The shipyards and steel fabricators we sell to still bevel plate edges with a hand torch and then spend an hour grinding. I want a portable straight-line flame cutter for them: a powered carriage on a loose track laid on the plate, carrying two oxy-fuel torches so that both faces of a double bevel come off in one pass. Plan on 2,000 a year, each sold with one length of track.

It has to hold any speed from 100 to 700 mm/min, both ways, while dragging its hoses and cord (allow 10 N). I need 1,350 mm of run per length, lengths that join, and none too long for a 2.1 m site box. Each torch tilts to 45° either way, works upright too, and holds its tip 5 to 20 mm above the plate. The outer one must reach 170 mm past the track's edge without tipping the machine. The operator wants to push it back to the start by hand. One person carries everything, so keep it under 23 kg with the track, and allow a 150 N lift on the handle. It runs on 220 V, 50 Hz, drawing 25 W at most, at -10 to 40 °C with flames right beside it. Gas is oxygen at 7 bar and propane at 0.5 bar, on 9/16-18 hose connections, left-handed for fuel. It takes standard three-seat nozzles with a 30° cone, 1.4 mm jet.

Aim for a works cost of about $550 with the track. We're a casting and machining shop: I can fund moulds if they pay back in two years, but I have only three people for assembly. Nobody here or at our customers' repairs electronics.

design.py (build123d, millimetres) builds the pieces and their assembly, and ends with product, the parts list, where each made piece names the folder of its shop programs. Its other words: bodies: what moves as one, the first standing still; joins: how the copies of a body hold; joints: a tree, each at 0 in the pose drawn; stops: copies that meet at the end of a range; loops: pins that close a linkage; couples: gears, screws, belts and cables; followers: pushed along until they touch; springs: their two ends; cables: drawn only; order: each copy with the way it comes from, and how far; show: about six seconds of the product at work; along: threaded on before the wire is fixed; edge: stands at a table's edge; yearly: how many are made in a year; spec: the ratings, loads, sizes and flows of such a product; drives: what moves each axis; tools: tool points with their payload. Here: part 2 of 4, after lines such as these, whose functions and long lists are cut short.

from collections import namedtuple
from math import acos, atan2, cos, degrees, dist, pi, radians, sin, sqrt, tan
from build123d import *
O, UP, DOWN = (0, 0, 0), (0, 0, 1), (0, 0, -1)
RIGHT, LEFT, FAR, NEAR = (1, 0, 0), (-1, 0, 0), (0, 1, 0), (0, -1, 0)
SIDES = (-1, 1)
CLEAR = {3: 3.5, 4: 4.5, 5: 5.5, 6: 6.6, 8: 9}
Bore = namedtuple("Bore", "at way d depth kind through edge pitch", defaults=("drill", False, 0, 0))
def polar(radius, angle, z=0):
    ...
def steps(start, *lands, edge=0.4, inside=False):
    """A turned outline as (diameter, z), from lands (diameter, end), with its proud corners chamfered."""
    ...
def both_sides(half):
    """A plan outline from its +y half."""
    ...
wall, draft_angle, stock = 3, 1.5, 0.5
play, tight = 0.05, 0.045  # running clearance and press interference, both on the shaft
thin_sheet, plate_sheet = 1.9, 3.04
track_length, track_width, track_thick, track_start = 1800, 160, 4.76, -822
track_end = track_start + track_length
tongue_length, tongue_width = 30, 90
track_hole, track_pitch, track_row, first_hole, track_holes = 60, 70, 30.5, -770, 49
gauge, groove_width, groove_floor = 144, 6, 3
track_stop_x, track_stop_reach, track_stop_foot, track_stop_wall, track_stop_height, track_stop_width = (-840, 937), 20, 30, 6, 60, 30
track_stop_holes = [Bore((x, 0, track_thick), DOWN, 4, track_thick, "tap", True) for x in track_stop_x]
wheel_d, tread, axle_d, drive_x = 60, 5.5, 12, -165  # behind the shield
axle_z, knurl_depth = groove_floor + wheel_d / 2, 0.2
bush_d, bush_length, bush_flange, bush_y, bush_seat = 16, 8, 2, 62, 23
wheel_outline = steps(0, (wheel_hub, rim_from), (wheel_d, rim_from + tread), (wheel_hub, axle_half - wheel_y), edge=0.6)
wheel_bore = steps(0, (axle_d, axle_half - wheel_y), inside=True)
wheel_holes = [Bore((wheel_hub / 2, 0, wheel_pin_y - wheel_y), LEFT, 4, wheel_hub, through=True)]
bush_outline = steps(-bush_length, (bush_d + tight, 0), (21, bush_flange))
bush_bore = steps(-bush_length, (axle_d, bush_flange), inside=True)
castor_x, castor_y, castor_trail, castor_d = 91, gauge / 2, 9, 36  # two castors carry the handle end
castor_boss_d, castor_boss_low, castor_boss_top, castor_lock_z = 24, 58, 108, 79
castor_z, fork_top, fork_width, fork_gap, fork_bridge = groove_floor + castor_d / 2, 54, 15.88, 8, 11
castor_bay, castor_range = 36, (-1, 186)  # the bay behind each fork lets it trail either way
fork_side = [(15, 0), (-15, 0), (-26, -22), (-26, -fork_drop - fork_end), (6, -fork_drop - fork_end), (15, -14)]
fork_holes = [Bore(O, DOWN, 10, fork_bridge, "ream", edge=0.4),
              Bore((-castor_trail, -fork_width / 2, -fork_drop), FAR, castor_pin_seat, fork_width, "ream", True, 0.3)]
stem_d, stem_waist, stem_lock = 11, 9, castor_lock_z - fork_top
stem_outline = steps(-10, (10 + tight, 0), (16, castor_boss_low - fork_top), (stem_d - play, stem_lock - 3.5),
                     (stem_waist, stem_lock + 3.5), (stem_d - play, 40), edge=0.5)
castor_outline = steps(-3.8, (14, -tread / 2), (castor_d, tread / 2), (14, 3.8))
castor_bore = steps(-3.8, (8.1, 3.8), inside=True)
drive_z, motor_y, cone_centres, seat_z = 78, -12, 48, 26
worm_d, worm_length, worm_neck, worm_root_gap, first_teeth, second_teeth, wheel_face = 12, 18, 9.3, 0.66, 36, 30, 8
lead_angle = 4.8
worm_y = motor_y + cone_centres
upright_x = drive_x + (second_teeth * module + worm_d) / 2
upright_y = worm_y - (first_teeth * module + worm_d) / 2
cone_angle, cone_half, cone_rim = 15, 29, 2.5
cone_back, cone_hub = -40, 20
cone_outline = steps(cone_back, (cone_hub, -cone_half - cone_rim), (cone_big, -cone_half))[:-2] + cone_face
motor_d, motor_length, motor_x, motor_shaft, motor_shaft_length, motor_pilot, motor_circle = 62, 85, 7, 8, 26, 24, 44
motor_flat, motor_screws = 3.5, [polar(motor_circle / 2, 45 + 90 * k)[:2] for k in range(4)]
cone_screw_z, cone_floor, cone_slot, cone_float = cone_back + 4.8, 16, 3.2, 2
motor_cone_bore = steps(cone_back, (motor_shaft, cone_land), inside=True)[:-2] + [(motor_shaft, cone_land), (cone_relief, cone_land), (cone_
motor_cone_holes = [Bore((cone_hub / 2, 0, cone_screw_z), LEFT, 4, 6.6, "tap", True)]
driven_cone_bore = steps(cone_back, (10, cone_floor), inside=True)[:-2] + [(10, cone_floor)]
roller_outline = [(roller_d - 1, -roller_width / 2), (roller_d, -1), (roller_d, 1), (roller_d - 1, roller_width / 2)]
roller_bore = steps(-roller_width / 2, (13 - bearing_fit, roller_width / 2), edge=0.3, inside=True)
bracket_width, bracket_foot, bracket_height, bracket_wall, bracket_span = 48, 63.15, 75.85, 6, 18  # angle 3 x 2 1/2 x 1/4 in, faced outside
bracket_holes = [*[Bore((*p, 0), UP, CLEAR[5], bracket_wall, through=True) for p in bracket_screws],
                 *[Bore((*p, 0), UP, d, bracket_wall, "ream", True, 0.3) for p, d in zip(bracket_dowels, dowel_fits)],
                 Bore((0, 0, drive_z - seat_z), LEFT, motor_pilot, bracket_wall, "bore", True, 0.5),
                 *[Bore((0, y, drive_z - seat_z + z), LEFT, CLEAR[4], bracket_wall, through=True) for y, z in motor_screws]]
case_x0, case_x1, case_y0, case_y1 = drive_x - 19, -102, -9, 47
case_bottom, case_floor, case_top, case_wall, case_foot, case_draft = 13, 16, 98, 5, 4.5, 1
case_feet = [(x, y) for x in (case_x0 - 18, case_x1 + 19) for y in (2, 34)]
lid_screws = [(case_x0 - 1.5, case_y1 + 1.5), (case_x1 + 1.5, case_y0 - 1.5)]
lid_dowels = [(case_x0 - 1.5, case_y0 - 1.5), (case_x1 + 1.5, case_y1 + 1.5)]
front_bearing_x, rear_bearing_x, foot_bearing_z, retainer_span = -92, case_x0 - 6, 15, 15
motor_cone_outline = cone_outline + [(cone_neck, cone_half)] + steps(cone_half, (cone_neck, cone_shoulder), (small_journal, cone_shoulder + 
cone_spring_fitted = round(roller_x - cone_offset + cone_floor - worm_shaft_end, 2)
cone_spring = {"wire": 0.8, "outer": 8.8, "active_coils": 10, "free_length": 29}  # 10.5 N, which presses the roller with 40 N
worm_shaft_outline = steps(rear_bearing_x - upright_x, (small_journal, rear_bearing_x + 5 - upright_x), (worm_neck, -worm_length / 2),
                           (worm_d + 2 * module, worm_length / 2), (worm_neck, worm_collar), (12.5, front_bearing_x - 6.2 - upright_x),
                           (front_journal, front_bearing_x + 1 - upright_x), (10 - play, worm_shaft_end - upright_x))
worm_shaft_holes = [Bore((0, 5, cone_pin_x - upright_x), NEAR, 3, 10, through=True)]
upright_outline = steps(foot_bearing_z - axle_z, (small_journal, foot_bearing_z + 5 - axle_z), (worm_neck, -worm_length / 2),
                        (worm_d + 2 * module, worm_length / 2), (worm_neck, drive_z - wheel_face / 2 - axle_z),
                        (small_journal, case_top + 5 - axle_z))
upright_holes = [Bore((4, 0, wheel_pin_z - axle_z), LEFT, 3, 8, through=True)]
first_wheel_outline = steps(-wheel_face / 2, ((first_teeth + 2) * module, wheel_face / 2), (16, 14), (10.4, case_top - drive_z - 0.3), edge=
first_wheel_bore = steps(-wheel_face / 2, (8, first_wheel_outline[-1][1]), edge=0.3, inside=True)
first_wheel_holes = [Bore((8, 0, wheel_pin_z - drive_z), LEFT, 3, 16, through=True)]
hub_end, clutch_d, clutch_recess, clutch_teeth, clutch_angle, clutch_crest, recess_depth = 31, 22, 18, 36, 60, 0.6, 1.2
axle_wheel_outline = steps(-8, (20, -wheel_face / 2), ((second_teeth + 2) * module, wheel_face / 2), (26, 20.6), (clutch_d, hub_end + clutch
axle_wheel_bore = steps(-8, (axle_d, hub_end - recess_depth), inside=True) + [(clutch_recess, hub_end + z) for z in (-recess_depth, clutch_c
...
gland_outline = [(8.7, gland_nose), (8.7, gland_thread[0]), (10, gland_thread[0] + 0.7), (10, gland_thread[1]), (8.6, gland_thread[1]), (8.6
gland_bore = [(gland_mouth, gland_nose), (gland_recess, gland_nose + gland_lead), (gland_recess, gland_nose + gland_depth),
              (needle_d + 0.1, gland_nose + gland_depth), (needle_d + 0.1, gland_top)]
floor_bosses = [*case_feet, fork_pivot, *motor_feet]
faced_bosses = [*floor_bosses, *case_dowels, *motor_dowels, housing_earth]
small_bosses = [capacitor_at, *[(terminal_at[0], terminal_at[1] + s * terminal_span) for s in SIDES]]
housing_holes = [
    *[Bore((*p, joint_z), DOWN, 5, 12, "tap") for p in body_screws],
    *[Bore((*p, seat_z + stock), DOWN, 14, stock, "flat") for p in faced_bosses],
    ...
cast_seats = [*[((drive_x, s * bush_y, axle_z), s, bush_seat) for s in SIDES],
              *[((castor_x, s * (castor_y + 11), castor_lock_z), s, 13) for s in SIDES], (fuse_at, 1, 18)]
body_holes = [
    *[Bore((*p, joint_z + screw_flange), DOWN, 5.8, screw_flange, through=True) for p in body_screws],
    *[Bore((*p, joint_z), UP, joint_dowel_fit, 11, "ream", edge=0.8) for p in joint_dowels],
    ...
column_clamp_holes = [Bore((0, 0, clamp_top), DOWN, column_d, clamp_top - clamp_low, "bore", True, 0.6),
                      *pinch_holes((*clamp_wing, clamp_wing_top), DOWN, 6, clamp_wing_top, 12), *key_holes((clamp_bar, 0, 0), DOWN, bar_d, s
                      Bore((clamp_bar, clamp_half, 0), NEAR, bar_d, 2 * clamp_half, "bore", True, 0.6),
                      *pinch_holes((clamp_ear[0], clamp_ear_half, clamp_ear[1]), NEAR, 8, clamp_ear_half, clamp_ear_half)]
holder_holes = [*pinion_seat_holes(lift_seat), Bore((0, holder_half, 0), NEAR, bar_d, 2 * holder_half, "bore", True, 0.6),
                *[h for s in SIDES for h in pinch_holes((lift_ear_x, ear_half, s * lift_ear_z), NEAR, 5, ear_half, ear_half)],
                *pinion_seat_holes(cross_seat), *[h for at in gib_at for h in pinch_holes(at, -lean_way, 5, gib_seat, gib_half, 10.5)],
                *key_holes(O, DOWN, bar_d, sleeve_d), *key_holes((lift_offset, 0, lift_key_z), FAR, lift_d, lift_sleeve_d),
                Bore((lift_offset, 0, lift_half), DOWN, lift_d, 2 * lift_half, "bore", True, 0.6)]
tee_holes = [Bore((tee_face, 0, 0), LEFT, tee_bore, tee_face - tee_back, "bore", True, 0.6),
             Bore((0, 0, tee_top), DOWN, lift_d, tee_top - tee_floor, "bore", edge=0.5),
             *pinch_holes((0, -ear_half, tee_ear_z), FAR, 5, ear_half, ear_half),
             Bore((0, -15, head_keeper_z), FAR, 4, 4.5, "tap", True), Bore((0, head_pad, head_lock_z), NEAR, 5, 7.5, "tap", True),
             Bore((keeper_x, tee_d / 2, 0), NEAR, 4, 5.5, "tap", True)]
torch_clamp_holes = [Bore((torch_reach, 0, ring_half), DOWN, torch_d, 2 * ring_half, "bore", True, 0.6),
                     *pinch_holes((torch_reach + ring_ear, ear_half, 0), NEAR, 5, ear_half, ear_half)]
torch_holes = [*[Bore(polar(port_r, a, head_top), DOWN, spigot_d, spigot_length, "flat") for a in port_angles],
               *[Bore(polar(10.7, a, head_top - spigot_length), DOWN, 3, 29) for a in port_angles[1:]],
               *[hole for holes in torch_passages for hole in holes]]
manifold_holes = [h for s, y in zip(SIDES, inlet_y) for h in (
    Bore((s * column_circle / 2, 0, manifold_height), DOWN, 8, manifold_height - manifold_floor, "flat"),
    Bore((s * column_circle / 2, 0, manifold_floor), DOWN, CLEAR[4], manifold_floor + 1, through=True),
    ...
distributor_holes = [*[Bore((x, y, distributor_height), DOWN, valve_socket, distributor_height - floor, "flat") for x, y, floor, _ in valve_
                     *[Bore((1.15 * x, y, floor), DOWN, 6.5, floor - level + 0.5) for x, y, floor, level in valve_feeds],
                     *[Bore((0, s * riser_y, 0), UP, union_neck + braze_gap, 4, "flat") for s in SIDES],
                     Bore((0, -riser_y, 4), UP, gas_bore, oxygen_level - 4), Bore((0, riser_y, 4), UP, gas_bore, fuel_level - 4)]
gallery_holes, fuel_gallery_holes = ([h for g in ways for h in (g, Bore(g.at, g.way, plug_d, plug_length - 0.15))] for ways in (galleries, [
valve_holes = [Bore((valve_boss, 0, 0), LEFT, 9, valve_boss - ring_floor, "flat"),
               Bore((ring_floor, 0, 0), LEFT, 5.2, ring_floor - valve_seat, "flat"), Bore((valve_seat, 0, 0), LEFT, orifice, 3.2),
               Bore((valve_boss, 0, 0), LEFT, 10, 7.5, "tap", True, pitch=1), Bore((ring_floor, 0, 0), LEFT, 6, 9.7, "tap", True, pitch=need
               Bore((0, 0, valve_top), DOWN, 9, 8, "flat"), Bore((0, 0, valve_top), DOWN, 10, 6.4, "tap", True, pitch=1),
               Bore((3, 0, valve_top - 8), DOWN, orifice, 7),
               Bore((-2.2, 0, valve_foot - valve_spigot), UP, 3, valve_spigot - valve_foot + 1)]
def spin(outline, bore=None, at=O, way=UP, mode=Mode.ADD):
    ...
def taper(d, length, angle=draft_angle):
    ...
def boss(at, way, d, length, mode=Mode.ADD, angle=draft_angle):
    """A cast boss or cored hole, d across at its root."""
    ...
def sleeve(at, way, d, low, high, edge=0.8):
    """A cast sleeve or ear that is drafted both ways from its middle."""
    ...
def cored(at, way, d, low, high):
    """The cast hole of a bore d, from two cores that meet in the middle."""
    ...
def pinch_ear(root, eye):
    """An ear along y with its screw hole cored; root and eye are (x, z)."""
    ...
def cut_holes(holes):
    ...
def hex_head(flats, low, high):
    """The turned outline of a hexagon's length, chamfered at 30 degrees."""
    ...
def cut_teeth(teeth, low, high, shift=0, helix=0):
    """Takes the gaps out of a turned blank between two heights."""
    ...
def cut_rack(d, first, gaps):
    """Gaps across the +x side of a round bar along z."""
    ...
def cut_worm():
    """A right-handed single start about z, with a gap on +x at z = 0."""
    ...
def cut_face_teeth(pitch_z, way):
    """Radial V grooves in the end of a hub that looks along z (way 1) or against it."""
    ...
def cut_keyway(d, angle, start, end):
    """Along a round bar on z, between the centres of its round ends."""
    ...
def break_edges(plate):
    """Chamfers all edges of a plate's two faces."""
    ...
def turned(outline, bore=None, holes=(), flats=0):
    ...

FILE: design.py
# ---- Track

def make_track(milled=True):
    with BuildPart() as track:
        with BuildSketch():
            with Locations((track_start + track_length / 2, 0)):
                RectangleRounded(track_length, track_width, 2)
            with Locations((track_start, 0)):
                RectangleRounded(2 * tongue_length, tongue_width, 4)
            with Locations((track_end, 0)):  # takes the next section's tongue
                RectangleRounded(2 * tongue_length + 1, tongue_width + 0.3, 3, mode=Mode.SUBTRACT)
            with Locations(*[(first_hole + k * track_pitch / 2, track_row * (-1) ** k) for k in range(track_holes)]):
                Circle(track_hole / 2, mode=Mode.SUBTRACT)
        extrude(amount=track_thick)
        if milled:
            with BuildSketch(Plane.XY.offset(groove_floor)):
                with GridLocations(0, gauge, 1, 2):
                    Rectangle(2 * track_length, groove_width)
            extrude(amount=track_thick, mode=Mode.SUBTRACT)
            break_edges(track)
            cut_holes(track_stop_holes)
    return track.part


def make_track_stop():
    """Its origin lies under its screw, and the carriage meets its +x face."""
    with BuildPart() as stop:
        with BuildSketch(Plane.XZ):
            with Locations((track_stop_reach, 0)):
                Rectangle(track_stop_foot, track_stop_wall, align=(Align.MAX, Align.MIN))
                Rectangle(track_stop_wall, track_stop_height, align=(Align.MAX, Align.MIN))
        extrude(amount=track_stop_width / 2, both=True)
        cut_holes([Bore((0, 0, track_stop_wall), DOWN, CLEAR[4], track_stop_wall, through=True)])
    return stop.part


# ---- Body and lower housing

def handle_well(grow=0):
    """The opening inside the handle, over the sloping end of the deck."""
    with BuildPart(mode=Mode.PRIVATE) as well:
        with BuildSketch(Plane.XY.offset(deck_z + 1)) as plan:
            Polygon(*both_sides([(well_start - 12, well_half + grow), (138, well_half + grow), (well_end + grow, well_half - 4 + grow)]), align=None)
            fillet(plan.vertices().group_by(Axis.X)[1], 20)
            fillet(plan.vertices().group_by(Axis.X)[-1], 4 + grow)
        extrude(amount=joint_z - deck_z - 2, taper=3)
        with BuildSketch(Plane.XZ):
            drop = 1.27 * grow
            Polygon((well_start - 3, deck_z + 2.4 - drop), (tub_x1 - 1, well_lip - drop), (handle_x, well_lip - drop),
                    (handle_x, deck_z + 5), (well_start - 3, deck_z + 5), align=None)
        extrude(amount=body_half, both=True, mode=Mode.INTERSECT)
    return well.part


def side_pockets(grow=0):
    """The flutes that the body's screws stand in, and those that clear the castors' bosses."""
    flutes = [(x, y / screw_y, pocket_width, pocket_back, joint_z - 1 if grow else joint_z + screw_flange) for x, y in body_screws]
    with BuildPart(mode=Mode.PRIVATE) as pockets:
        for x, side, width, back, floor in flutes + [(castor_x, s, recess_width, recess_back, joint_z - 1) for s in SIDES]:
            with BuildSketch(Plane.XY.offset(deck_z + 1)):
                with Locations((x, side * (back + 20))):
                    RectangleRounded(width + 2 * grow, 40 + 2 * grow, width / 2 - 1 + grow)
            extrude(amount=floor - deck_z - 1, taper=draft_angle)
    return pockets.part


def under_handle(margin):
    """What the handle's arms leave free below them."""
    (x0, z0), _, (x1, z1) = handle_underside
    with BuildPart(mode=Mode.PRIVATE) as room:
        with BuildSketch(Plane.XZ) as side:
            Polygon((x0, z0 - 1), (x1 + margin, z0 - 1), (x1 + margin, z1), *handle_underside[::-1], align=None)
            fillet(side.vertices().sort_by(Axis.X)[2], 10)
        extrude(amount=body_half + margin, both=True)
    return room.part


def body_room():
    with BuildPart(mode=Mode.PRIVATE) as room:
        with BuildSketch(Plane.XY.offset(joint_z)):
            Polygon(*both_sides(body_plan), align=None)
            offset(amount=-wall, kind=Kind.INTERSECTION)
        extrude(amount=deck_z - joint_z, taper=body_lean)
        with BuildSketch(Plane.XZ):
            Polygon((nose_x - 1, joint_z - 10), (handle_x, joint_z - 10), *body_top, align=None)
            offset(amount=-wall, kind=Kind.INTERSECTION)
        extrude(amount=body_half, both=True, mode=Mode.INTERSECT)
        fillet([e for e in room.edges() if e.center().Z > joint_z + 1], 1.5)
        add(handle_well(wall), mode=Mode.SUBTRACT)
        add(side_pockets(wall), mode=Mode.SUBTRACT)
        with BuildSketch(Plane.XY.offset(deck_z)):
            with Locations((tub_x0 + wall / 2, 0)):  # shuts the finger grip in the nose off from the drive
                Rectangle(wall + 2, 2 * body_half)
            with Locations(*[(x, -body_half) for x in shield_bolts]):
                RectangleRounded(11, 20, 4)
            with Locations(*joint_dowels):
                RectangleRounded(11, 11, 3)
            with Locations((166, 0)):  # a rib across each arm of the handle
                Rectangle(wall + 2, 2 * body_half)
            for side in SIDES:  # the hood's walls shut the drive off from the hollow arms
                Polygon(*[(x, side * y) for x, y in hood_wall][::-side], align=None)
        extrude(amount=joint_z - deck_z - 1, taper=1, mode=Mode.SUBTRACT)
        with BuildSketch(Plane.XY.offset(deck_z)):  # ribs that lead the column's moment into the side walls
            with Locations((column_x - 21, 0), (column_x + 21, 0)):
                Rectangle(wall + 0.5, 2 * body_half)
        extrude(amount=-11, taper=2, mode=Mode.SUBTRACT)
        boss((column_x, 0, deck_z), DOWN, 41, 2 * wall, Mode.SUBTRACT, 5)
        boss((clutch_x, clutch_y, deck_z), DOWN, 16, deck_z - clutch_boss_z, Mode.SUBTRACT)
        boss((*earth_at, deck_z), DOWN, 10, deck_z - earth_z, Mode.SUBTRACT)
    return room.part


def make_body(cast=False):
    with BuildPart() as body:
        with BuildSketch(Plane.XY.offset(joint_z)):
            Polygon(*both_sides(body_plan), align=None)
        extrude(amount=deck_z - joint_z + 1, taper=body_lean)
        with BuildSketch(Plane.XZ) as side:
            Polygon((nose_x - 1, joint_z), (handle_x, joint_z), *body_top, align=None)
            fillet(side.vertices().sort_by_distance(body_top[1])[0], 20)
        extrude(amount=body_half + 1, both=True, mode=Mode.INTERSECT)
        fillet([e for e in body.edges() if e.center().Z > joint_z + 1 and dist(e.center(), (body_top[1][0], 0, deck_z)) > 5], 3.5)
        add(under_handle(1), mode=Mode.SUBTRACT)
        with BuildSketch(Plane.XY.offset(joint_z + 26)):  # hood over the end of the lower housing
            Polygon(*both_sides([(130, tub_end_half + 4.7), (tub_x1 + 0.7, tub_end_half + 0.7)]), align=None)
        extrude(amount=-26, taper=draft_angle)
        add(handle_well(), mode=Mode.SUBTRACT)
        fillet([e for e in body.edges(Select.NEW) if e.bounding_box().min.Z > body_top[0][1]], well_blend)
        add(side_pockets(), mode=Mode.SUBTRACT)
        fillet([e for e in body.edges(Select.NEW) if e.bounding_box().max.Z > deck_z - 10], pocket_blend)
        with BuildSketch(Plane.XY.offset(deck_z - 3)):
            with Locations((clutch_x, clutch_y)):
                RectangleRounded(clutch_plate_size[0] + 1, clutch_plate_size[1] - 1.2, 5)
            with Locations(socket_at):
                Circle(20)
        extrude(amount=pad_z - deck_z + 3, taper=3)
        with BuildSketch(Plane.XY.offset(deck_z - 3)):
            with Locations(switch_at):
                RectangleRounded(switch_plate_size[0] + 2, switch_plate_size[1] + 2, 4)
        extrude(amount=switch_pad_z - deck_z + 3, taper=3)
        for z, size in apron:  # apron under the clutch plate
            with BuildSketch(Plane.XY.offset(z)):
                with Locations(apron_at):
                    Ellipse(*size)
        loft()
        with BuildSketch(Plane((0, shield_seat - 1.2, joint_z), RIGHT, (0, -1, 0.05))):
            with Locations(*[(x, 0) for x in shield_bolts]):
                Ellipse(26, 33)
        extrude(amount=-7)
        split(bisect_by=Plane.XY.offset(joint_z))
        add(body_room(), mode=Mode.SUBTRACT)
        boss((clutch_x, clutch_y, clutch_boss_z), UP, 7.4, deck_z + 1 - clutch_boss_z, Mode.SUBTRACT, 1)
        if not cast:
            cut_holes(body_holes)
    return body.part


def tub(inset):
    with BuildPart(mode=Mode.PRIVATE) as shape:
        with BuildSketch(Plane.XY.offset(joint_z)):
            Polygon(*both_sides(tub_plan), align=None)
            if inset:
                offset(amount=-inset, kind=Kind.INTERSECTION)
        extrude(amount=joint_z, taper=1.2)
        mirror(about=Plane.XY.offset(joint_z), mode=Mode.REPLACE)
        with BuildSketch(Plane.XZ):
            Polygon(*[(x, z + inset) for x, z in tub_keel], (tub_x1 + 1, joint_z), (tub_x0 - 1, joint_z), align=None)
        extrude(amount=body_half, both=True, mode=Mode.INTERSECT)
        fillet([e for e in shape.edges() if e.center().Z < joint_z - 1], 2 if inset else 3.5)
        for side in SIDES:
            boss((castor_x, side * castor_y, castor_boss_low + inset), DOWN, castor_bay + 2 * inset, castor_boss_low, Mode.SUBTRACT, -draft_angle)
    return shape.part


def make_lower_housing(cast=False):
    with BuildPart() as housing:
        add(tub(0))
        with BuildSketch(Plane.XY.offset(joint_z)):
            Polygon(*both_sides([(tub_x0, body_half - 3.5), (-218, body_half - 0.5), (castor_x - 16, body_half - 0.5), (castor_x - 16, 50)]), align=None)
            with Locations(*[(castor_x + 5, s * (body_half - 11.5)) for s in SIDES]):
                Rectangle(52, 18)
        extrude(amount=-ledge, taper=3)
        with BuildSketch(Plane.XY.offset(joint_z)):
            with Locations(*body_screws):
                Circle(6)
            with Locations(*[(x, y - y / screw_y * 7) for x, y in body_screws]):
                Rectangle(7, 14)
        extrude(amount=-17.5, taper=2)
        with BuildSketch(Plane.XY.offset(joint_z)):
            for (x, y), side in zip(joint_dowels, SIDES):
                SlotCenterPoint((x, y - 4 * side), (x, y), 9)
        extrude(amount=-10, taper=2)
        for side in SIDES:
            sleeve((castor_x, side * castor_y, joint_z), UP, castor_boss_d, castor_boss_low - joint_z, castor_boss_top - joint_z)
        add(tub(wall), mode=Mode.SUBTRACT)
        for side in SIDES:
            with BuildSketch(Plane((castor_x, side * (tub_half - wall + 0.2), joint_z), (-side, 0, 0), (0, -side, 0.02))):  # the boss stays within the wall
                Rectangle(castor_boss_d, 20, align=(Align.CENTER, Align.MAX))
            extrude(amount=wall, mode=Mode.SUBTRACT)
            boss((castor_x, side * castor_y, castor_boss_low), UP, stem_d - 0.8, castor_boss_top - castor_boss_low - 4, Mode.SUBTRACT)
            with BuildSketch(Plane((0, side * (bush_y - bush_length), axle_z), (-side, 0, 0), (0, side, -0.03))):
                with Locations((-side * drive_x, 0)):
                    Circle(12)
                    Polygon((-14, -22.5), (14, -22.5), (11.95, 1), (-11.95, 1), align=None)
            extrude(amount=7)
        for p in faced_bosses:
            boss((*p, tub_bottom + 1), UP, 12 if p in floor_bosses else 10, seat_z + stock - tub_bottom - 1)
        for top in [(*p, seat_z + stock) for p in floor_bosses] + [(*p, joint_z) for p in body_screws]:
            boss(top, DOWN, 3.9, 12, Mode.SUBTRACT, 2.5)
        for p in small_bosses:
            boss((*p, tub_bottom + 2), UP, 8.5, seat_z - tub_bottom - 2)
        for centre, side, d in cast_seats:
            boss(centre, (0, side, 0), d, 2, Mode.SUBTRACT, -10)
        boss(fuse_at, NEAR, fuse_d + 0.4, wall, Mode.SUBTRACT)
        with BuildSketch(Plane.YZ.offset(tub_x1 - 6)):
            with Locations(*[(s * vent_y, z) for s in SIDES for z in vent_z]):
                RectangleRounded(vent_length, vent_height, 2)
        extrude(amount=7, mode=Mode.SUBTRACT)
        with BuildSketch(Plane.XZ.offset(-tub_half - 1)):
            with Locations(*[(outlet_x, z) for z in vent_z]):
                RectangleRounded(vent_length, vent_height, 2)
        extrude(amount=7, mode=Mode.SUBTRACT)
        if not cast:
            cut_holes(housing_holes)
    return housing.part


def make_shield_plate(milled=True):
    with BuildPart() as plate:
        with BuildSketch():
            with Locations((shield_x, shield_z)):
                RectangleRounded(*shield_size, 8)
            with Locations(*[(x, shield_bolt_z - 2) for x in shield_bolts]):
                SlotCenterToCenter(8, 7, rotation=90, mode=Mode.SUBTRACT)
        extrude(amount=shield_sheet)
        if milled:
            break_edges(plate)
        with Locations(*shield_rivets):
            Hole(3.1)
    return plate.part


def make_shield_spacer():
    return turned(spacer_outline, spacer_bore)


def make_switch_plate():
    with BuildPart() as plate:
        with BuildSketch():
            RectangleRounded(*switch_plate_size, 3)
            Circle(6.2, mode=Mode.SUBTRACT)
            with GridLocations(0, 2 * switch_screw_y, 1, 2):
                Circle(CLEAR[3] / 2, mode=Mode.SUBTRACT)
        extrude(amount=thin_sheet)
    return plate.part


# ---- Running gear

def make_wheel():
    return turned(wheel_outline, wheel_bore, wheel_holes)


def make_axle_bush():
    return turned(bush_outline, bush_bore)


def make_drive_axle():
    return turned(drive_axle_outline, holes=drive_axle_holes)


def castor_fork_sketch():
    with BuildSketch(mode=Mode.PRIVATE) as side:
        Polygon(*fork_side, align=None)
        fillet(side.vertices().filter_by(lambda v: v.Y < -1), 12)
        fillet(side.vertices().filter_by(lambda v: v.Y > -1), 3)
    return side.sketch


def make_castor_fork():
    with BuildPart() as fork:
        extrude(Plane.XZ * castor_fork_sketch(), amount=fork_width / 2, both=True)
        with Locations((0, 0, -fork_bridge)):
            Box(80, fork_gap, 50, align=(Align.CENTER, Align.CENTER, Align.MAX), mode=Mode.SUBTRACT)
        cut_holes(fork_holes)
    return fork.part


def make_castor_stem():
    return turned(stem_outline)


def make_castor_wheel():
    return turned(castor_outline, castor_bore)


# ---- Cone drive

def make_motor_bracket():
    """Its origin lies under the motor's face, on the seat."""
    with BuildPart() as bracket:
        with BuildSketch(Plane.XZ):
            Rectangle(bracket_foot, bracket_wall, align=(Align.MAX, Align.MIN))
            Rectangle(bracket_wall, bracket_height, align=(Align.MAX, Align.MIN))
        extrude(amount=bracket_width / 2, both=True)
        cut_holes(bracket_holes)
    return bracket.part


def make_motor_cone():
    return turned(motor_cone_outline, motor_cone_bore, motor_cone_holes)


def make_driven_cone():
    with BuildPart() as cone:
        spin(cone_outline, driven_cone_bore)
        with BuildSketch(Plane.XZ):  # slides on the worm shaft's cross pin, which keeps it on when the roller is out
            with Locations((0, cone_screw_z)):
                SlotCenterToCenter(2 * cone_float, cone_slot, rotation=90)
        extrude(amount=cone_hub, both=True, mode=Mode.SUBTRACT)
    return cone.part


def make_friction_roller():
    return turned(roller_outline, roller_bore)


def carrier_sketch():
    with BuildSketch(mode=Mode.PRIVATE) as side:
        Polygon(*[(x + s * carrier_width / 2, y) for x, y, s in ((0, -6, -1), (0, -6, 1), (-carrier_lean, carrier_top, 1), (-carrier_lean, carrier_top, -1))], align=None)
        fillet(side.vertices().group_by(Axis.Y)[0], 5)
        chamfer(side.vertices().group_by(Axis.Y)[-1], 2.6)
    return side.sketch


def make_roller_carrier():
    with BuildPart() as carrier:
        extrude(carrier_sketch(), amount=carrier_thick)
        spin([(carrier_boss_d, carrier_thick), (carrier_boss_d, carrier_thick + carrier_boss)])  # bears on the inner ring only
        cut_holes(carrier_holes)
    return carrier.part


def make_speed_rack():
    with BuildPart() as rack:
        spin(speed_rack_outline)
        cut_rack(speed_rack_d, speed_first_gap, speed_rack_gaps)
        with Locations((0, carrier_seat + 2, 0)):  # notch that squares the carrier
            Box(speed_rack_d, 4, carrier_notch, mode=Mode.SUBTRACT)
        cut_holes(speed_rack_holes)
    return rack.part


def make_speed_pinion():
    with BuildPart() as pinion:
        spin(speed_pinion_outline)
        cut_teeth(speed_teeth, -6, 6)
        cut_holes(speed_pinion_holes)
    return pinion.part


def make_rack_bracket(cast=False):
    with BuildPart() as bracket:
        with BuildSketch() as plan:
            reach = lug_x + lug_thick / 2 + 2
            Polygon((-26, -13), (26, -13), (carrier_x + reach, 3), (carrier_x + reach, speed_rack_y + 13),
                    (carrier_x - reach, speed_rack_y + 13), (carrier_x - reach, 3), align=None)
            fillet(plan.vertices(), 4)
        extrude(amount=-3.5, taper=3)
        with BuildSketch():
            with Locations(*[(carrier_x + s * lug_x, speed_rack_y) for s in SIDES]):
                RectangleRounded(lug_thick, 22, 2)
        extrude(amount=speed_rack_z - bracket_z - 10, taper=1.2)
        boss(O, UP, bracket_pilot + 0.3, knob_seat - bracket_z)
        boss(O, DOWN, 17, bracket_z - speed_rack_z - 5)
        for side in SIDES:
            boss((side * dial_screw_x, 0, 0), DOWN, 9, 8)
        cored(O, UP, 10, speed_rack_z + 5 - bracket_z, knob_seat - bracket_z)
        if not cast:
            cut_holes(rack_bracket_holes)
    return bracket.part


def fluted(d, flutes, flute_d, flute_depth, z, height):
    """A knob's rim with its finger flutes, drafted away from z."""
    way = UP if height > 0 else DOWN
    end = taper(d, abs(height), 2)
    spin([(d, 0), (end, abs(height) - 1), (end - 2, abs(height))], at=(0, 0, z), way=way)
    for k in range(flutes):
        boss(polar((d + flute_d) / 2 - flute_depth, 360 * (k + 0.5) / flutes, z), way, flute_d, abs(height), Mode.SUBTRACT, -2)


def make_speed_knob(cast=False):
    height = knob_top - knob_foot
    with BuildPart() as knob:
        fluted(knob_d, knob_flutes, 20, 3, height - knob_head, knob_head)
        boss((0, 0, height - knob_head), UP, knob_d - 11, knob_head - 2.5, Mode.SUBTRACT, 3)
        boss((0, 0, height - 2), DOWN, 18.2, height - 2, angle=1)
        boss(O, UP, 9.3, height - 3.5, Mode.SUBTRACT, 1.2)
        if not cast:
            cut_holes(knob_holes)
    return knob.part


def pointer_room():
    return turned([(pointer_d - 5, 0), (pointer_d - 6.5, 3), (pointer_neck - 2, 6.5), (17.4, 7), (16.4, pointer_height)])


def make_dial_pointer(cast=False):
    height = pointer_height
    with BuildPart() as pointer:
        with BuildSketch(Plane.XZ) as section:
            rim = pointer_d / 2
            Polygon((0, 0), (rim, 0), (rim - 0.4, 7.5), (rim - 4, 7.5), (rim - 5, 5.5), (pointer_neck / 2 + 0.4, 9), (pointer_neck / 2, height), (0, height), align=None)
            fillet(section.vertices().filter_by(lambda v: 1 < v.Y < 12), 1.2)
        revolve(axis=Axis.Z)
        for radius, half, top in pointer_ridge:
            with BuildSketch(Plane((radius, 0, 0), FAR, (1, 0, 0.05))):
                Polygon((-half, 0), (half, 0), (0.85 * half, 0.6 * top), (0.4, top), (-0.4, top), (-0.85 * half, 0.6 * top), align=None)
        loft(ruled=True)
        add(pointer_room(), mode=Mode.SUBTRACT)
        if not cast:
            cut_holes(pointer_holes)
    return pointer.part


def dial_marks():
    """Each tick's inner and outer end."""
    turns = [pointer_angle - cone_angle - knob_sweep + k * 2 * knob_sweep / (dial_ticks - 1) for k in range(dial_ticks)]
    return [(polar(38 + 3 * (k % 2), a)[:2], polar(dial_d / 2 - 2, a)[:2]) for k, a in enumerate(turns)]


def make_dial_ring(engraved=True):
    with BuildPart() as dial:
        with BuildSketch():
            Circle(dial_d / 2)
            Circle(bracket_pilot / 2 + 0.3, mode=Mode.SUBTRACT)
            with GridLocations(2 * dial_screw_x, 0, 2, 1):
                Circle(CLEAR[4] / 2, mode=Mode.SUBTRACT)
        extrude(amount=plate_sheet)
        if engraved:
            with BuildSketch(Plane.XY.offset(plate_sheet)):
                for inner, outer in dial_marks():
                    SlotCenterPoint((Vector(inner) + Vector(outer)) / 2, outer, 0.3)
            extrude(amount=-0.3, mode=Mode.SUBTRACT)
    return dial.part


# ---- Worm gearing

def make_gear_case(cast=False):
    centre, size = ((case_x0 + case_x1) / 2, (case_y0 + case_y1) / 2), (case_x1 - case_x0, case_y1 - case_y0)
    with BuildPart() as case:
        with BuildSketch(Plane.XY.offset(seat_z), mode=Mode.PRIVATE) as outside:
            with Locations(centre):
                RectangleRounded(size[0] + 2 * case_wall, size[1] + 2 * case_wall, 12)
        extrude(outside.sketch, amount=case_top - seat_z, taper=case_draft)
        extrude(outside.sketch, amount=case_bottom - seat_z, taper=8)
        for p in lid_screws + lid_dowels:
            boss((*p, seat_z), UP, 10, case_top - seat_z, angle=0.75)
        with BuildSketch(Plane.XY.offset(seat_z)):
            (x0, y0), (x1, y1) = case_feet[0], case_feet[-1]
            with Locations(((x0 + x1) / 2, (y0 + y1) / 2)):
                RectangleRounded(x1 - x0 + 14, y1 - y0 + 14, 6)
        extrude(amount=case_foot, taper=2)
        boss((case_x1, worm_y, drive_z), RIGHT, 29, front_bearing_x - case_x1, angle=2)
        for side in SIDES:
            boss((case_x1, worm_y, drive_z + side * retainer_span), RIGHT, 9, front_bearing_x - case_x1, angle=2)
        boss((case_x1 + 2, motor_y, drive_z), RIGHT, 23.5, front_bearing_x - case_x1 - 2, angle=2)
        with BuildSketch(Plane.XY.offset(seat_z)):  # a web carries the boss for the motor cone's bearing
            with Locations((case_x1 + 3, motor_y)):
                RectangleRounded(5.4, 29, 2)
        extrude(amount=drive_z + 14 - seat_z, taper=case_draft)
        boss((case_x0, worm_y, drive_z), LEFT, 23, case_x0 - rear_bearing_x + wall, angle=2)
        with BuildSketch(Plane.XY.offset(case_top)):
            with Locations(centre):
                RectangleRounded(*[taper(s, case_floor - case_top, case_draft) for s in size], 8.5)
        extrude(amount=case_floor - case_top, taper=case_draft, mode=Mode.SUBTRACT)
        boss((upright_x, upright_y, case_bottom + 1), UP, 22.5, foot_bearing_z + 3.5 - case_bottom, angle=3)
        boss((upright_x, upright_y, foot_bearing_z + 4.5), DOWN, 15, 4, Mode.SUBTRACT, 5)
        boss((front_bearing_x, worm_y, drive_z), LEFT, 21, 7, Mode.SUBTRACT, 4)
        boss((front_bearing_x, motor_y, drive_z), LEFT, 15, 4.5, Mode.SUBTRACT, 4)
        if not cast:
            cut_holes(case_top_holes + case_end_holes + case_jig_holes)
    return case.part


def make_gear_lid(cast=False):
    with BuildPart() as lid:
        with BuildSketch():
            with Locations(((case_x0 + case_x1) / 2, (case_y0 + case_y1) / 2)):
                RectangleRounded(case_x1 - case_x0 + 13, case_y1 - case_y0 + 13, 5)
        extrude(amount=wall, taper=3)
        boss((upright_x, upright_y, 0), UP, 24, 8, angle=5)
        boss((upright_x, upright_y, 0), UP, 15, 4.5, Mode.SUBTRACT, 5)
        if not cast:
            cut_holes(lid_holes)
    return lid.part


def make_bearing_retainer():
    with BuildPart() as retainer:
        with BuildSketch():
            SlotOverall(2 * retainer_span + 10, 26)
            Circle(9, mode=Mode.SUBTRACT)
            with GridLocations(2 * retainer_span, 0, 2, 1):
                Circle(CLEAR[3] / 2, mode=Mode.SUBTRACT)
        extrude(amount=thin_sheet)
    return retainer.part


def make_worm_shaft():
    with BuildPart() as shaft:
        spin(worm_shaft_outline)
        cut_holes(worm_shaft_holes)
        cut_worm()
    return shaft.part


def make_transmission_shaft():
    with BuildPart() as shaft:
        spin(upright_outline)
        cut_holes(upright_holes)
        cut_worm()
    return shaft.part


def make_first_worm_wheel():
    with BuildPart() as wheel:
        spin(first_wheel_outline, first_wheel_bore)
        cut_teeth(first_teeth, -wheel_face / 2 - 1, wheel_face / 2 + 1, helix=lead_angle)
        cut_holes(first_wheel_holes)
    return wheel.part


def make_axle_worm_wheel():
    with BuildPart() as wheel:
        spin(axle_wheel_outline, axle_wheel_bore)
        cut_teeth(second_teeth, -wheel_face / 2 - 1, wheel_face / 2 + 1, helix=lead_angle)
        cut_face_teeth(hub_end, 1)
    return wheel.part


# ---- Clutch

def make_clutch_dog():
    with BuildPart() as dog:
        spin(dog_outline, dog_bore)
        cut_face_teeth(0, -1)
        with Locations((0, 0, dog_length)):  # slides on the axle's cross pin
            Box(dog_pin_slot, 30, 2 * dog_pin_slot_depth, mode=Mode.SUBTRACT)
    return dog.part


def make_clutch_fork(pierced=True):
    """Its origin is its pivot."""
    tip, tail = Vector(drive_x, fork_pin_y) - Vector(fork_pivot), Vector(clutch_x, clutch_y) - Vector(fork_pivot)
    with BuildPart() as fork:
        with BuildSketch():
            Circle(fork_hub / 2)
            for end, width in ((tip, fork_tip_width), (tail, fork_tail_width)):
                flank = degrees(acos((fork_hub - width) / 2 / end.length))
                right, left = (end.normalized().rotate(Axis.Z, s * flank) / 2 for s in SIDES)
                Polygon(right * fork_hub, end + right * width, end + left * width, left * fork_hub, align=None)
            with Locations(tip):
                Circle(fork_tip_width / 2)
            with Locations(tip + Vector(0, fork_nose_y - fork_pin_y)):
                RectangleRounded(6, fork_nose_y - fork_pin_y, 2, align=(Align.CENTER, Align.MAX))
            with Locations(tail - Vector(1, 0)):
                SlotCenterToCenter(6, 12)
                SlotCenterToCenter(6, crank_slot, mode=Mode.SUBTRACT)
        extrude(amount=plate_sheet)
        if pierced:
            cut_holes(clutch_fork_holes)
    return fork.part


def make_fork_post():
    return turned(post_outline, post_bore)

def make_clutch_shaft():
    return turned(clutch_shaft_outline, holes=clutch_shaft_holes)


def make_crank_pin():
    return turned(crank_pin_outline)


def make_clutch_plate():
    with BuildPart() as plate:
        with BuildSketch():
            RectangleRounded(*clutch_plate_size, 5)
            Circle(4.2, mode=Mode.SUBTRACT)
            with BuildLine():  # this notch's ends stop the lever
                swing = CenterArc(O, lug_radius + 2, lever_angle + lug_angle - lever_sweep - lug_half_angle, lever_sweep + 2 * lug_half_angle)
                Polyline(swing @ 1, O, swing @ 0)
            make_face(mode=Mode.SUBTRACT)
            with Locations(*[polar(detent_r, lever_angle - turn) for turn in (0, lever_sweep)]):
                Circle(detent_hole / 2, mode=Mode.SUBTRACT)
            with Locations(*[(s * clutch_screw_x, 4) for s in SIDES]):
                Circle(CLEAR[3] / 2, mode=Mode.SUBTRACT)
        extrude(amount=thin_sheet)
    return plate.part


def make_clutch_lever(cast=False):
    with BuildPart() as lever:
        with BuildSketch(Plane.XY.offset(lever_height - 1), mode=Mode.PRIVATE) as plan:
            Polygon(*both_sides(lever_plan), align=None)
            fillet(plan.vertices(), 2)
        extrude(plan.sketch, amount=1 - lever_height, taper=draft_angle)
        extrude(plan.sketch, amount=1, taper=40)
        with BuildSketch(Plane.XZ):  # the blade clears the plate's screws
            Polygon((16, -1), (lever_length + 1, -1), (lever_length + 1, 5), (19, 4), align=None)
        extrude(amount=10, both=True, mode=Mode.SUBTRACT)
        boss(O, UP, 7.3, lever_height - wall, Mode.SUBTRACT)
        boss((detent_r, 0, 0), UP, detent_bore, detent_depth, Mode.SUBTRACT, 0.6)
        with BuildSketch():  # a lug runs in the plate's notch
            with Locations(polar(lug_radius, lug_angle)):
                SlotOverall(*lug_size, rotation=lug_angle + 90)
        extrude(amount=-1.8, taper=draft_angle)
        if not cast:
            cut_holes(lever_holes)
    return lever.part


# ---- Column, cross bar and torch holders

def make_column():
    return turned(column_outline, column_bore, column_holes)


def make_column_clamp(cast=False):
    with BuildPart() as clamp:
        sleeve(O, UP, clamp_d, clamp_low, clamp_top)
        sleeve((clamp_bar, 0, 0), FAR, sleeve_d, -clamp_half, clamp_half)
        with BuildSketch(Plane.XZ):
            with Locations((clamp_bar / 2, 0)):
                Rectangle(22, 26)
        extrude(amount=11.5, both=True, taper=3)
        with BuildSketch(Plane.XZ):
            SlotCenterPoint((clamp_ear[0] - 6, clamp_ear[1]), clamp_ear, 16)
        extrude(amount=clamp_ear_half, both=True, taper=2)
        sleeve((*clamp_wing, 0), UP, 14, -12, clamp_wing_top, 0.4)
        cored(O, UP, column_d, clamp_low, clamp_top)
        cored((clamp_bar, 0, 0), FAR, bar_d, -clamp_half, clamp_half)
        cored((clamp_ear[0], 0, clamp_ear[1]), FAR, 7.2, -clamp_ear_half, clamp_ear_half)
        boss((*clamp_wing, clamp_wing_top), DOWN, 6.2, clamp_wing_top - 1, Mode.SUBTRACT)
        boss((*clamp_wing, -12), UP, 4.6, 11, Mode.SUBTRACT)
        with BuildSketch():  # a window leaves two thin webs
            with Locations((clamp_window, 0)):
                RectangleRounded(3.5, 12, 1.5)
        extrude(amount=14, both=True, taper=-1.5, mode=Mode.SUBTRACT)
        if not cast:
            cut_holes(column_clamp_holes)
            with Locations((30, 0, 0)):
                Box(40, slit, 80, mode=Mode.SUBTRACT)
            with Locations((clamp_bar - 25, 0, 0)):
                Box(30, 60, slit, mode=Mode.SUBTRACT)
    return clamp.part


def make_cross_bar():
    with BuildPart() as bar:
        spin(bar_outline)
        cut_rack(bar_d, bar_first_gap, bar_gaps)
        cut_keyway(bar_d, bar_key_angle, 0, bar_length)
        with BuildSketch(Plane.XY.rotated((0, 0, bar_key_angle))):  # breaks both edges of the keyway
            Polygon(*both_sides([(bar_key_land + rise, key_width / 2 + rise) for rise in (0, 1)]), align=None)
        extrude(amount=bar_length, mode=Mode.SUBTRACT)
        cut_holes([Bore(O, UP, bar_bore, bar_hollow, edge=bar_mouth), *bar_holes, Bore((0, 0, bar_length), DOWN, 8, 17, "tap")])
    return bar.part


def make_tail_weight():
    return turned(tail_weight_outline, tail_weight_bore)


def make_lift_rack():
    with BuildPart() as rack:
        spin(lift_outline, [(lift_bore, 0), (lift_bore, lift_length)])
        cut_rack(lift_d, lift_first_gap, lift_gaps)
        cut_keyway(lift_d, lift_key_angle, lift_keyway_start, lift_length)
        with Locations((-head_slot_end, 0, head_keeper_z - tee_floor)):  # its ends square the head both ways
            Box(lift_d, lift_d, head_slot, align=(Align.MIN, Align.CENTER, Align.CENTER), mode=Mode.SUBTRACT)
        cut_holes(lift_holes)
    return rack.part


def make_slide_key():
    with BuildPart() as key:
        spin(key_outline)
        with Locations(*[(0, s * ((key_width - key_play) / 2 + 1), -key_shank) for s in SIDES]):
            Box(key_head, 2, 2 * keyway_depth, align=(Align.CENTER, Align.CENTER, Align.MAX), mode=Mode.SUBTRACT)
    return key.part


def make_slide_holder(cast=False):
    gib = Plane(O, -teeth_way, FAR)
    with BuildPart() as holder:
        sleeve(O, FAR, sleeve_d, -holder_half, holder_half)
        sleeve((lift_offset, 0, 0), UP, lift_sleeve_d, -lift_half, lift_half)
        with BuildSketch(Plane.XZ):
            with Locations((lift_offset / 2 - 2, 0)):
                Rectangle(22, 24)
        extrude(amount=5, both=True, taper=3)
        with BuildSketch(Plane.XZ):  # a rib along the top of the web
            with Locations((lift_offset / 2 - 2, rib_z)):
                Rectangle(*rib_size)
        extrude(amount=rib_half, both=True, taper=2)
        boss((lift_offset, -lift_sleeve_d / 2, rib_z), FAR, ejector_pad, 0.6, Mode.SUBTRACT, 10)
        spin([(0, -17.5), (14, -17), (seat_d, -9), (seat_d, seat_top - 0.8), (seat_d - 1.6, seat_top), (0, seat_top + 2 * stock * cast)], at=cross_seat.position, way=lean_way)
        spin([(16, -13.5), (17, -10), (seat_d - 0.5, -8.5), (seat_d, 0), (seat_d - 1, seat_top)], at=lift_seat.position, way=FAR)
        for side in SIDES:
            pinch_ear((lift_ear_x + 4, side * lift_ear_z), (lift_ear_x, side * lift_ear_z))
        with BuildSketch(gib):
            with Locations((gib_reach - 3, 0)):
                RectangleRounded(19, 2 * gib_half, 1.5)
        extrude(amount=holder_half - 3, both=True, taper=1)
        cored(O, FAR, bar_d - 1.4, -holder_half, holder_half)
        cored((lift_offset, 0, 0), UP, lift_d - 1.4, -lift_half, lift_half)
        boss((lift_seat * Pos(0, 0, seat_top)).position, NEAR, 14.2, seat_top + 6, Mode.SUBTRACT, 6.5)
        if not cast:
            cut_holes(holder_holes)
            with BuildSketch(gib):
                with Locations((25, 0)):
                    Rectangle(30, slit)
            extrude(amount=holder_half + 1, both=True, mode=Mode.SUBTRACT)
            with Locations((lift_offset - 20, 0, 0)):
                Box(30, slit, 80, mode=Mode.SUBTRACT)
    return holder.part


def make_rack_pinion():
    with BuildPart() as pinion:
        spin(pinion_outline)
        cut_teeth(pinion_teeth, pinion_low - 1, bush_end + 1, pinion_shift)
        cut_holes(pinion_holes)
    return pinion.part


def make_pinion_bush():
    return turned(pinion_bush_outline + hex_head(bush_hex, seat_top, bush_top), pinion_bush_bore, flats=bush_hex)


def make_handwheel(cast=False):
    height = handwheel_face - handwheel_foot
    with BuildPart() as wheel:
        fluted(handwheel_d, handwheel_lugs, 14, 1.8, height - 3, 3 - handwheel_rim)
        spin([(handwheel_d - 3.8, height - 3), (handwheel_d - 4, height - 0.8), (handwheel_d - 5.6, height)])
        boss((0, 0, height - handwheel_rim), UP, handwheel_d - 9, handwheel_rim - 2.5, Mode.SUBTRACT, 3)
        boss((0, 0, height - 2), DOWN, 17, height - 2, angle=1)
        boss(O, UP, 7.3, height - 3.5, Mode.SUBTRACT)
        if not cast:
            cut_holes(handwheel_holes)
    return wheel.part


def make_tilt_clamp(cast=False):
    with BuildPart() as tee:
        spin(steps(tee_back, (tee_d, tee_face), edge=0.8), way=RIGHT)
        boss(O, UP, 29.5, tee_top)
        boss((0, 10, head_lock_z), FAR, 10.5, head_pad - 10)
        pinch_ear((0, tee_ear_z + 4), (0, tee_ear_z))
        split(bisect_by=Plane.YZ.offset(tee_face), keep=Keep.BOTTOM)
        cored(O, RIGHT, tee_bore, tee_back, tee_face)
        boss((0, 0, tee_top), DOWN, lift_d - 0.6, tee_top - tee_floor - stock, Mode.SUBTRACT, 3)
        if not cast:
            cut_holes(tee_holes)
            with Locations((0, 0, -25)):
                Box(60, slit, 30, mode=Mode.SUBTRACT)
    return tee.part


def make_torch_clamp(cast=False):
    """Its stem lies along -x from the collar's face."""
    extra = stock if cast else 0
    with BuildPart() as clamp:
        spin([(tee_bore - play - 1.2, -stem_length), (tee_bore - play + 2 * extra, 0.6 + extra - stem_length), (tee_bore - play + 2 * extra, -extra),
              (collar_d, -extra), (collar_d, collar_thick - 2), (collar_d - 4, collar_thick), (31, collar_thick + 1), (26, torch_reach - 8)], way=RIGHT)
        sleeve((torch_reach, 0, 0), UP, ring_d, -ring_half, ring_half)
        pinch_ear((torch_reach + ring_ear - 4, 0), (torch_reach + ring_ear, 0))
        cored((torch_reach, 0, 0), UP, torch_d, -ring_half, ring_half)
        boss((-stem_length, 0, 0), RIGHT, 18.5, stem_length + 30, Mode.SUBTRACT, 1.2)
        if not cast:
            cut_holes(torch_clamp_holes)
            with Locations((torch_reach + 25, 0, 0)):
                Box(30, slit, 40, mode=Mode.SUBTRACT)
            with BuildSketch(Plane.YZ.offset(keeper_x - tee_face)):  # the keeper screw runs in this groove and stops at its ends
                with BuildLine(mode=Mode.PRIVATE) as orbit:
                    CenterArc(O, (tee_bore + keeper_cutter) / 2 - keeper_depth, -keeper_arc, 2 * keeper_arc)
                SlotArc(orbit.edge(), keeper_cutter)
            extrude(amount=keeper_width / 2, both=True, mode=Mode.SUBTRACT)
            cut_holes(scale_ticks)
    return clamp.part


# ---- Torches, unions and manifold

def make_torch_body():
    return turned(torch_outline, torch_bore, torch_holes)


def make_nozzle_nut():
    with BuildPart() as nut:
        spin(nozzle_nut_outline, nozzle_nut_bore)
        with Locations(*[(0, s * (nut_flats / 2 + 3), nozzle_nut_outline[0][1]) for s in SIDES]):
            Box(30, 6, 2 * nut_flat_length, mode=Mode.SUBTRACT)
    return nut.part


def make_oxygen_nipple():
    return turned(nipple_outline, nipple_bore)


def make_fuel_nipple():
    return turned(nipple_outline, nipple_bore)


def make_oxygen_inlet():
    return turned(inlet_outline, inlet_bore)


def make_fuel_inlet():
    return turned(inlet_outline, inlet_bore)


def union_nut_outline(grooved, flats=union_hex):
    head = hex_head(flats, nut_low, nut_top)
    groove = [(head[1][0], fuel_groove[0]), (flats + 0.4, fuel_groove[0]), (flats + 0.4, fuel_groove[1]), (head[1][0], fuel_groove[1])]
    return head[:2] + groove * grooved + head[2:]


def make_oxygen_nut():
    return turned(union_nut_outline(False), union_nut_bore, flats=union_hex)


def make_fuel_nut():
    return turned(union_nut_outline(True), union_nut_bore, flats=union_hex)


def make_hose_tail():
    return turned(tail_outline, tail_bore)


def valve_tail_outline():
    return valve_tail_stud + hex_head(gland_hex, valve_tail_seat, ferrule_z) + [(tail_d, ferrule_z)] + barbs


def make_valve_tail():
    return turned(valve_tail_outline(), valve_tail_bore, flats=gland_hex)


def make_riser():
    return turned(riser_outline, riser_bore)


def manifold_sketch():
    with BuildSketch(mode=Mode.PRIVATE) as plan:
        with Locations((0, sum(manifold_ends) / 2)):
            Rectangle(2 * manifold_half, manifold_ends[1] - manifold_ends[0])
        fillet(plan.vertices().group_by(Axis.X)[0], 13)
        fillet(plan.vertices().group_by(Axis.X)[-1], 1)
    return plan.sketch


def make_manifold():
    with BuildPart() as manifold:
        extrude(manifold_sketch(), amount=manifold_height)
        spin([(column_pilot - play, -manifold_pilot), (column_pilot - play, 0)])
        cut_holes(manifold_holes + fuel_gallery_holes)
    return manifold.part


def distributor_sketch():
    with BuildSketch(mode=Mode.PRIVATE) as plan:
        RectangleRounded(2 * distributor_half, 2 * distributor_half, 3)
        RectangleRounded(2 * arm_half, 2 * arm_end, 4)
        fillet(plan.vertices().filter_by(lambda v: dist((abs(v.X), abs(v.Y)), (arm_half, distributor_half)) < 0.1), 3.5)
    return plan.sketch


def make_distributor():
    with BuildPart() as distributor:
        extrude(distributor_sketch(), amount=distributor_height)
        cut_holes(distributor_holes + gallery_holes)
    return distributor.part


def make_gallery_plug():
    return turned(plug_outline)


def make_valve_body(forged=False):
    """The needle lies along +x; gas comes in from below and leaves at the top."""
    low = valve_foot - valve_spigot
    with BuildPart() as valve:
        if forged:
            spin([(0, low - 2), (valve_d - 2, low - 1), (valve_d, low), (valve_d, valve_top), (valve_d - 2, valve_top + 1), (0, valve_top + 2)])
            spin([(valve_d - 0.5, 0), (valve_d - 0.5, valve_boss), (valve_d - 2.5, valve_boss + 1), (0, valve_boss + 2)], way=RIGHT)
        else:
            spin([(valve_socket - braze_gap, low), (valve_socket - braze_gap, valve_foot), (valve_d, valve_foot), (valve_d, valve_top)])
            spin([(valve_d - 0.5, 0), (valve_d - 0.5, valve_boss)], way=RIGHT)
            cut_holes(valve_holes)
    return valve.part


def make_valve_needle():
    with BuildPart() as needle:
        spin(needle_outline)
        fillet(needle.edges().filter_by(GeomType.CIRCLE).filter_by_position(Axis.Z, needle_lead - 0.1, needle_lead + 0.1), needle_blend)
        with Locations(*[(0, s * (needle_flats / 2 + 1), needle_shoulder + 3) for s in SIDES]):
            Box(6, 2, 6, mode=Mode.SUBTRACT)
    return needle.part


def make_packing_nut():
    return turned(gland_outline + hex_head(gland_hex, gland_head, gland_top), gland_bore, flats=gland_hex)


def make_valve_knob():
    with BuildPart() as knob:
        fluted(valve_knob_d, valve_knob_flutes, 3, 0.9, 0, valve_knob_height)
        boss(O, UP, valve_knob_d - 6, valve_knob_web[0], Mode.SUBTRACT, 4)
        boss((0, 0, valve_knob_height), DOWN, valve_knob_d - 8.5, valve_knob_height - valve_knob_web[1], Mode.SUBTRACT, 6)
        spin([(13.5, 0), (12.9, 2.5)], [(10, 0), (10.6, 2.5)], at=(0, 0, valve_knob_web[1]))  # a ring round the nut
        with BuildSketch():
            Circle(needle_seat_d / 2 + 0.1)
            Rectangle(2 * needle_d, needle_flats + 0.15, mode=Mode.INTERSECT)
        extrude(amount=valve_knob_height, mode=Mode.SUBTRACT)
    return knob.part


# ---- Springs, each drawn as the room that its coils take

def ring(bore, d, height):
    return turned([(d, 0), (d, height)], [(bore, 0), (bore, height)])


def make_cone_spring():
    return ring(cone_spring["outer"] - 2 * cone_spring["wire"], cone_spring["outer"], cone_spring_fitted)


def make_clutch_spring():
    return ring(clutch_spring["outer"] - 2 * clutch_spring["wire"], clutch_spring["outer"], clutch_spring_fitted)


def make_detent_spring():
    return ring(detent_spring["outer"] - 2 * detent_spring["wire"], detent_spring["outer"], detent_spring_fitted)


# ---- Bought parts

def shank(d, length):
    return [(0.78 * d, -length), (d, 0.12 * d - length), (d, 0)]


def key_socket(flats, top, depth):
    with BuildSketch(Plane.XY.offset(top), mode=Mode.PRIVATE) as socket:
        RegularPolygon(flats / 2, 6, major_radius=False)
    extrude(socket.sketch, amount=-depth, mode=Mode.SUBTRACT)


def cap_screw(d, length):
    head, key = {3: (5.5, 2.5), 4: (7, 3), 5: (8.5, 4), 6: (10, 5), 8: (13, 6)}[d]
    with BuildPart() as screw:
        spin(shank(d, length) + [(head, 0), (head, 0.9 * d), (0.9 * head, d)])
        key_socket(key, d, 0.55 * d)
    return screw.part


def pan_screw(d, length):
    head, height = {3: (5.6, 2.4), 4: (8, 3.1), 5: (9.5, 3.7), 6: (12, 4.6)}[d]
    with BuildPart() as screw:
        spin(shank(d, length) + [(head, 0), (head, 0.45 * height), (0.6 * head, height)])
        with Locations((0, 0, height)):
            Box(0.5 * head, 0.2 * d, 1.2 * height, mode=Mode.SUBTRACT)
            Box(0.2 * d, 0.5 * head, 1.2 * height, mode=Mode.SUBTRACT)
    return screw.part


def set_screw(d, length):
    with BuildPart() as screw:
        spin(shank(d, length))
        key_socket(d / 2, 0, 0.39 * d)
    return screw.part


def wing_screw(d, length):
    with BuildPart() as screw:
        spin(shank(d, length) + [(2 * d, 0), (1.6 * d, 1.3 * d)])
        with BuildSketch(Plane.XZ):
            for side in SIDES:
                SlotCenterPoint((side * 1.2 * d, 1.45 * d), (side * 1.85 * d, 1.95 * d), 1.3 * d)
        extrude(amount=0.2 * d, both=True)
    return screw.part


def thumb_screw(d, length):
    return turned(shank(d, length) + steps(0, (2 * d, 1.5 * d), (4 * d, 2.3 * d)))


def hex_nut(d, flats, height):
    return turned(hex_head(flats, 0, height), [(d, 0), (d, height)], flats=flats)


def dowel(d, length):
    return turned(steps(0, (d, length), edge=0.1 * d))


def spring_pin(d, length):
    """Centred on its origin."""
    return turned(steps(-length / 2, (d, length / 2), edge=0.3), [(0.6 * d, -length / 2), (0.6 * d, length / 2)])


def make_rivet():
    with BuildPart() as rivet:
        with BuildSketch(Plane.XZ):
            with BuildLine():
                RadiusArc((0, 3.6), (5.25, 0), 5.63)
                Polyline((5.25, 0), (3, 0), (3, -shield_pack), (5.25, -shield_pack))
                RadiusArc((5.25, -shield_pack), (0, -shield_pack - 3.6), 5.63)
                Line((0, -shield_pack - 3.6), (0, 3.6))
            make_face()
        revolve(axis=Axis.Z)
    return rivet.part


def make_e_clip():
    with BuildPart() as clip:
        with BuildSketch():
            Circle(9.25)
            Circle(clip_groove / 2, mode=Mode.SUBTRACT)
            with Locations((6, 0)):
                Rectangle(12, 7.6, mode=Mode.SUBTRACT)
        extrude(amount=clip_thick)
    return clip.part


def make_motor():
    """Its shaft points along +z from the front face."""
    with BuildPart() as motor:
        spin(steps(-motor_length, (motor_d - 2, 15 - motor_length), (motor_d, -15), (motor_d - 2, 0), (motor_pilot - play, 2.5), edge=0.8),
             [(motor_shaft + play, -motor_length), (motor_shaft + play, -66), (32.6, -66), (32.6, -19), (motor_shaft + play, -19), (motor_shaft + play, 2.5)])
        cut_holes([Bore((*p, 0), DOWN, 4, 9, "flat") for p in motor_screws])
    return motor.part


def make_motor_rotor():
    with BuildPart() as rotor:
        spin(steps(-motor_length - 16, (motor_shaft, -65.9), (32, -19.1), (motor_shaft, motor_shaft_length)))
        with Locations((motor_flat + 1, 0, motor_shaft_length)):
            Box(2, motor_shaft, 2 * (motor_shaft_length - 5), mode=Mode.SUBTRACT)
    return rotor.part


def make_motor_fan():
    with BuildPart() as fan:
        Cylinder(9, 12)
        with PolarLocations(17.5, 6):
            Box(19, 13, 1, rotation=(35, 0, 0))
        Hole((motor_shaft - tight) / 2)
    return fan.part


def make_capacitor():
    """Its origin lies under the hole in its tab."""
    with BuildPart() as capacitor:
        Box(14, 9, 2, align=(Align.CENTER, Align.CENTER, Align.MIN))
        Hole(1.7)
        with Locations((-24, 0, 0)):
            Box(37, 14, 22, align=(Align.CENTER, Align.CENTER, Align.MIN))
    return capacitor.part


def make_terminal_block():
    with BuildPart() as block:
        Box(10, 2 * terminal_span + 8, 2, align=(Align.CENTER, Align.CENTER, Align.MIN))
        with GridLocations(0, 2 * terminal_span, 1, 2):
            Hole(1.7)
        Box(16, 22, 12, align=(Align.CENTER, Align.CENTER, Align.MIN))
    return block.part


def make_power_socket():
    """Its flange lies on z = 0."""
    with BuildPart() as socket:
        spin([(socket_d, -16), (socket_d, 0), (32, 0), (32, 1.2), (30, 2), (22, 2.5), (22, 5), (25, 5), (26, 6), (26, 11), (24, 12)], [(17, 2), (17, 12)])
        with Locations((0, 0, -16)):
            with PolarLocations(5, 3, 10, 240):
                Cylinder(1.5, 8)
        with Locations((8.5, 0, 7)):  # key
            Box(2, 2, 10)
    return socket.part


def make_power_plug():
    with BuildPart() as plug:
        spin([(17, 2), (17, 12), (20, 12), (20, 26), (13, 32), (10, 46)])
        with Locations((8.5, 0, 7)):
            Box(2.2, 2.2, 10, mode=Mode.SUBTRACT)
    return plug.part


def make_direction_switch():
    """Its case bears on the underside of the deck, z = 0."""
    with BuildPart() as switch:
        Box(16, 26, 18, align=(Align.CENTER, Align.CENTER, Align.MAX))
        spin([(12, 0), (12, 13)])
        spin([(3.5, 0), (5.5, 16), (3, 18)], at=(0, 0, 11), way=(0, 0.26, 0.97))
    return switch.part


def make_fuse_holder():
    return turned([(10, -28), (10, -10), (fuse_d, -10), (fuse_d, 0), (16, 0), (16, 2), (13, 2), (12, 10)])


def supply_nut(grooved):
    bore = [(inlet_thread, nut_low), (inlet_thread, nut_lip), (union_neck + 0.2, nut_lip), (union_neck + 0.2, nut_top)]
    return turned(union_nut_outline(grooved, inlet_hex), bore, flats=inlet_hex)


def make_supply_tail():
    nose = [(d, nipple_length + (d - inlet_seat) / 2 / tan(radians(30))) for d in (7, 12.4)]
    return turned([*nose, (12.4, nut_lip), (union_neck, nut_lip), (union_neck, supply_start), (tail_d, supply_start), (tail_d, supply_end - 4), (6, supply_end - 2)],
                  [(gas_bore, nose[0][1]), (gas_bore, supply_end - 2)])


def make_hose_clip():
    """A band round z, with its worm screw on +x."""
    with BuildPart() as clip:
        Cylinder(supply_d / 2 + clip_band, clip_width)
        spin(steps(-6, (7, 6), (4, 7), (7, 11)), at=(supply_d / 2 + 3.6, 0, 0), way=FAR)
        with Locations((supply_d / 2 + 3.6, 11, 0)):
            Box(8, 3, 1.2, mode=Mode.SUBTRACT)
        Hole(supply_d / 2 - 0.2)
    return clip.part
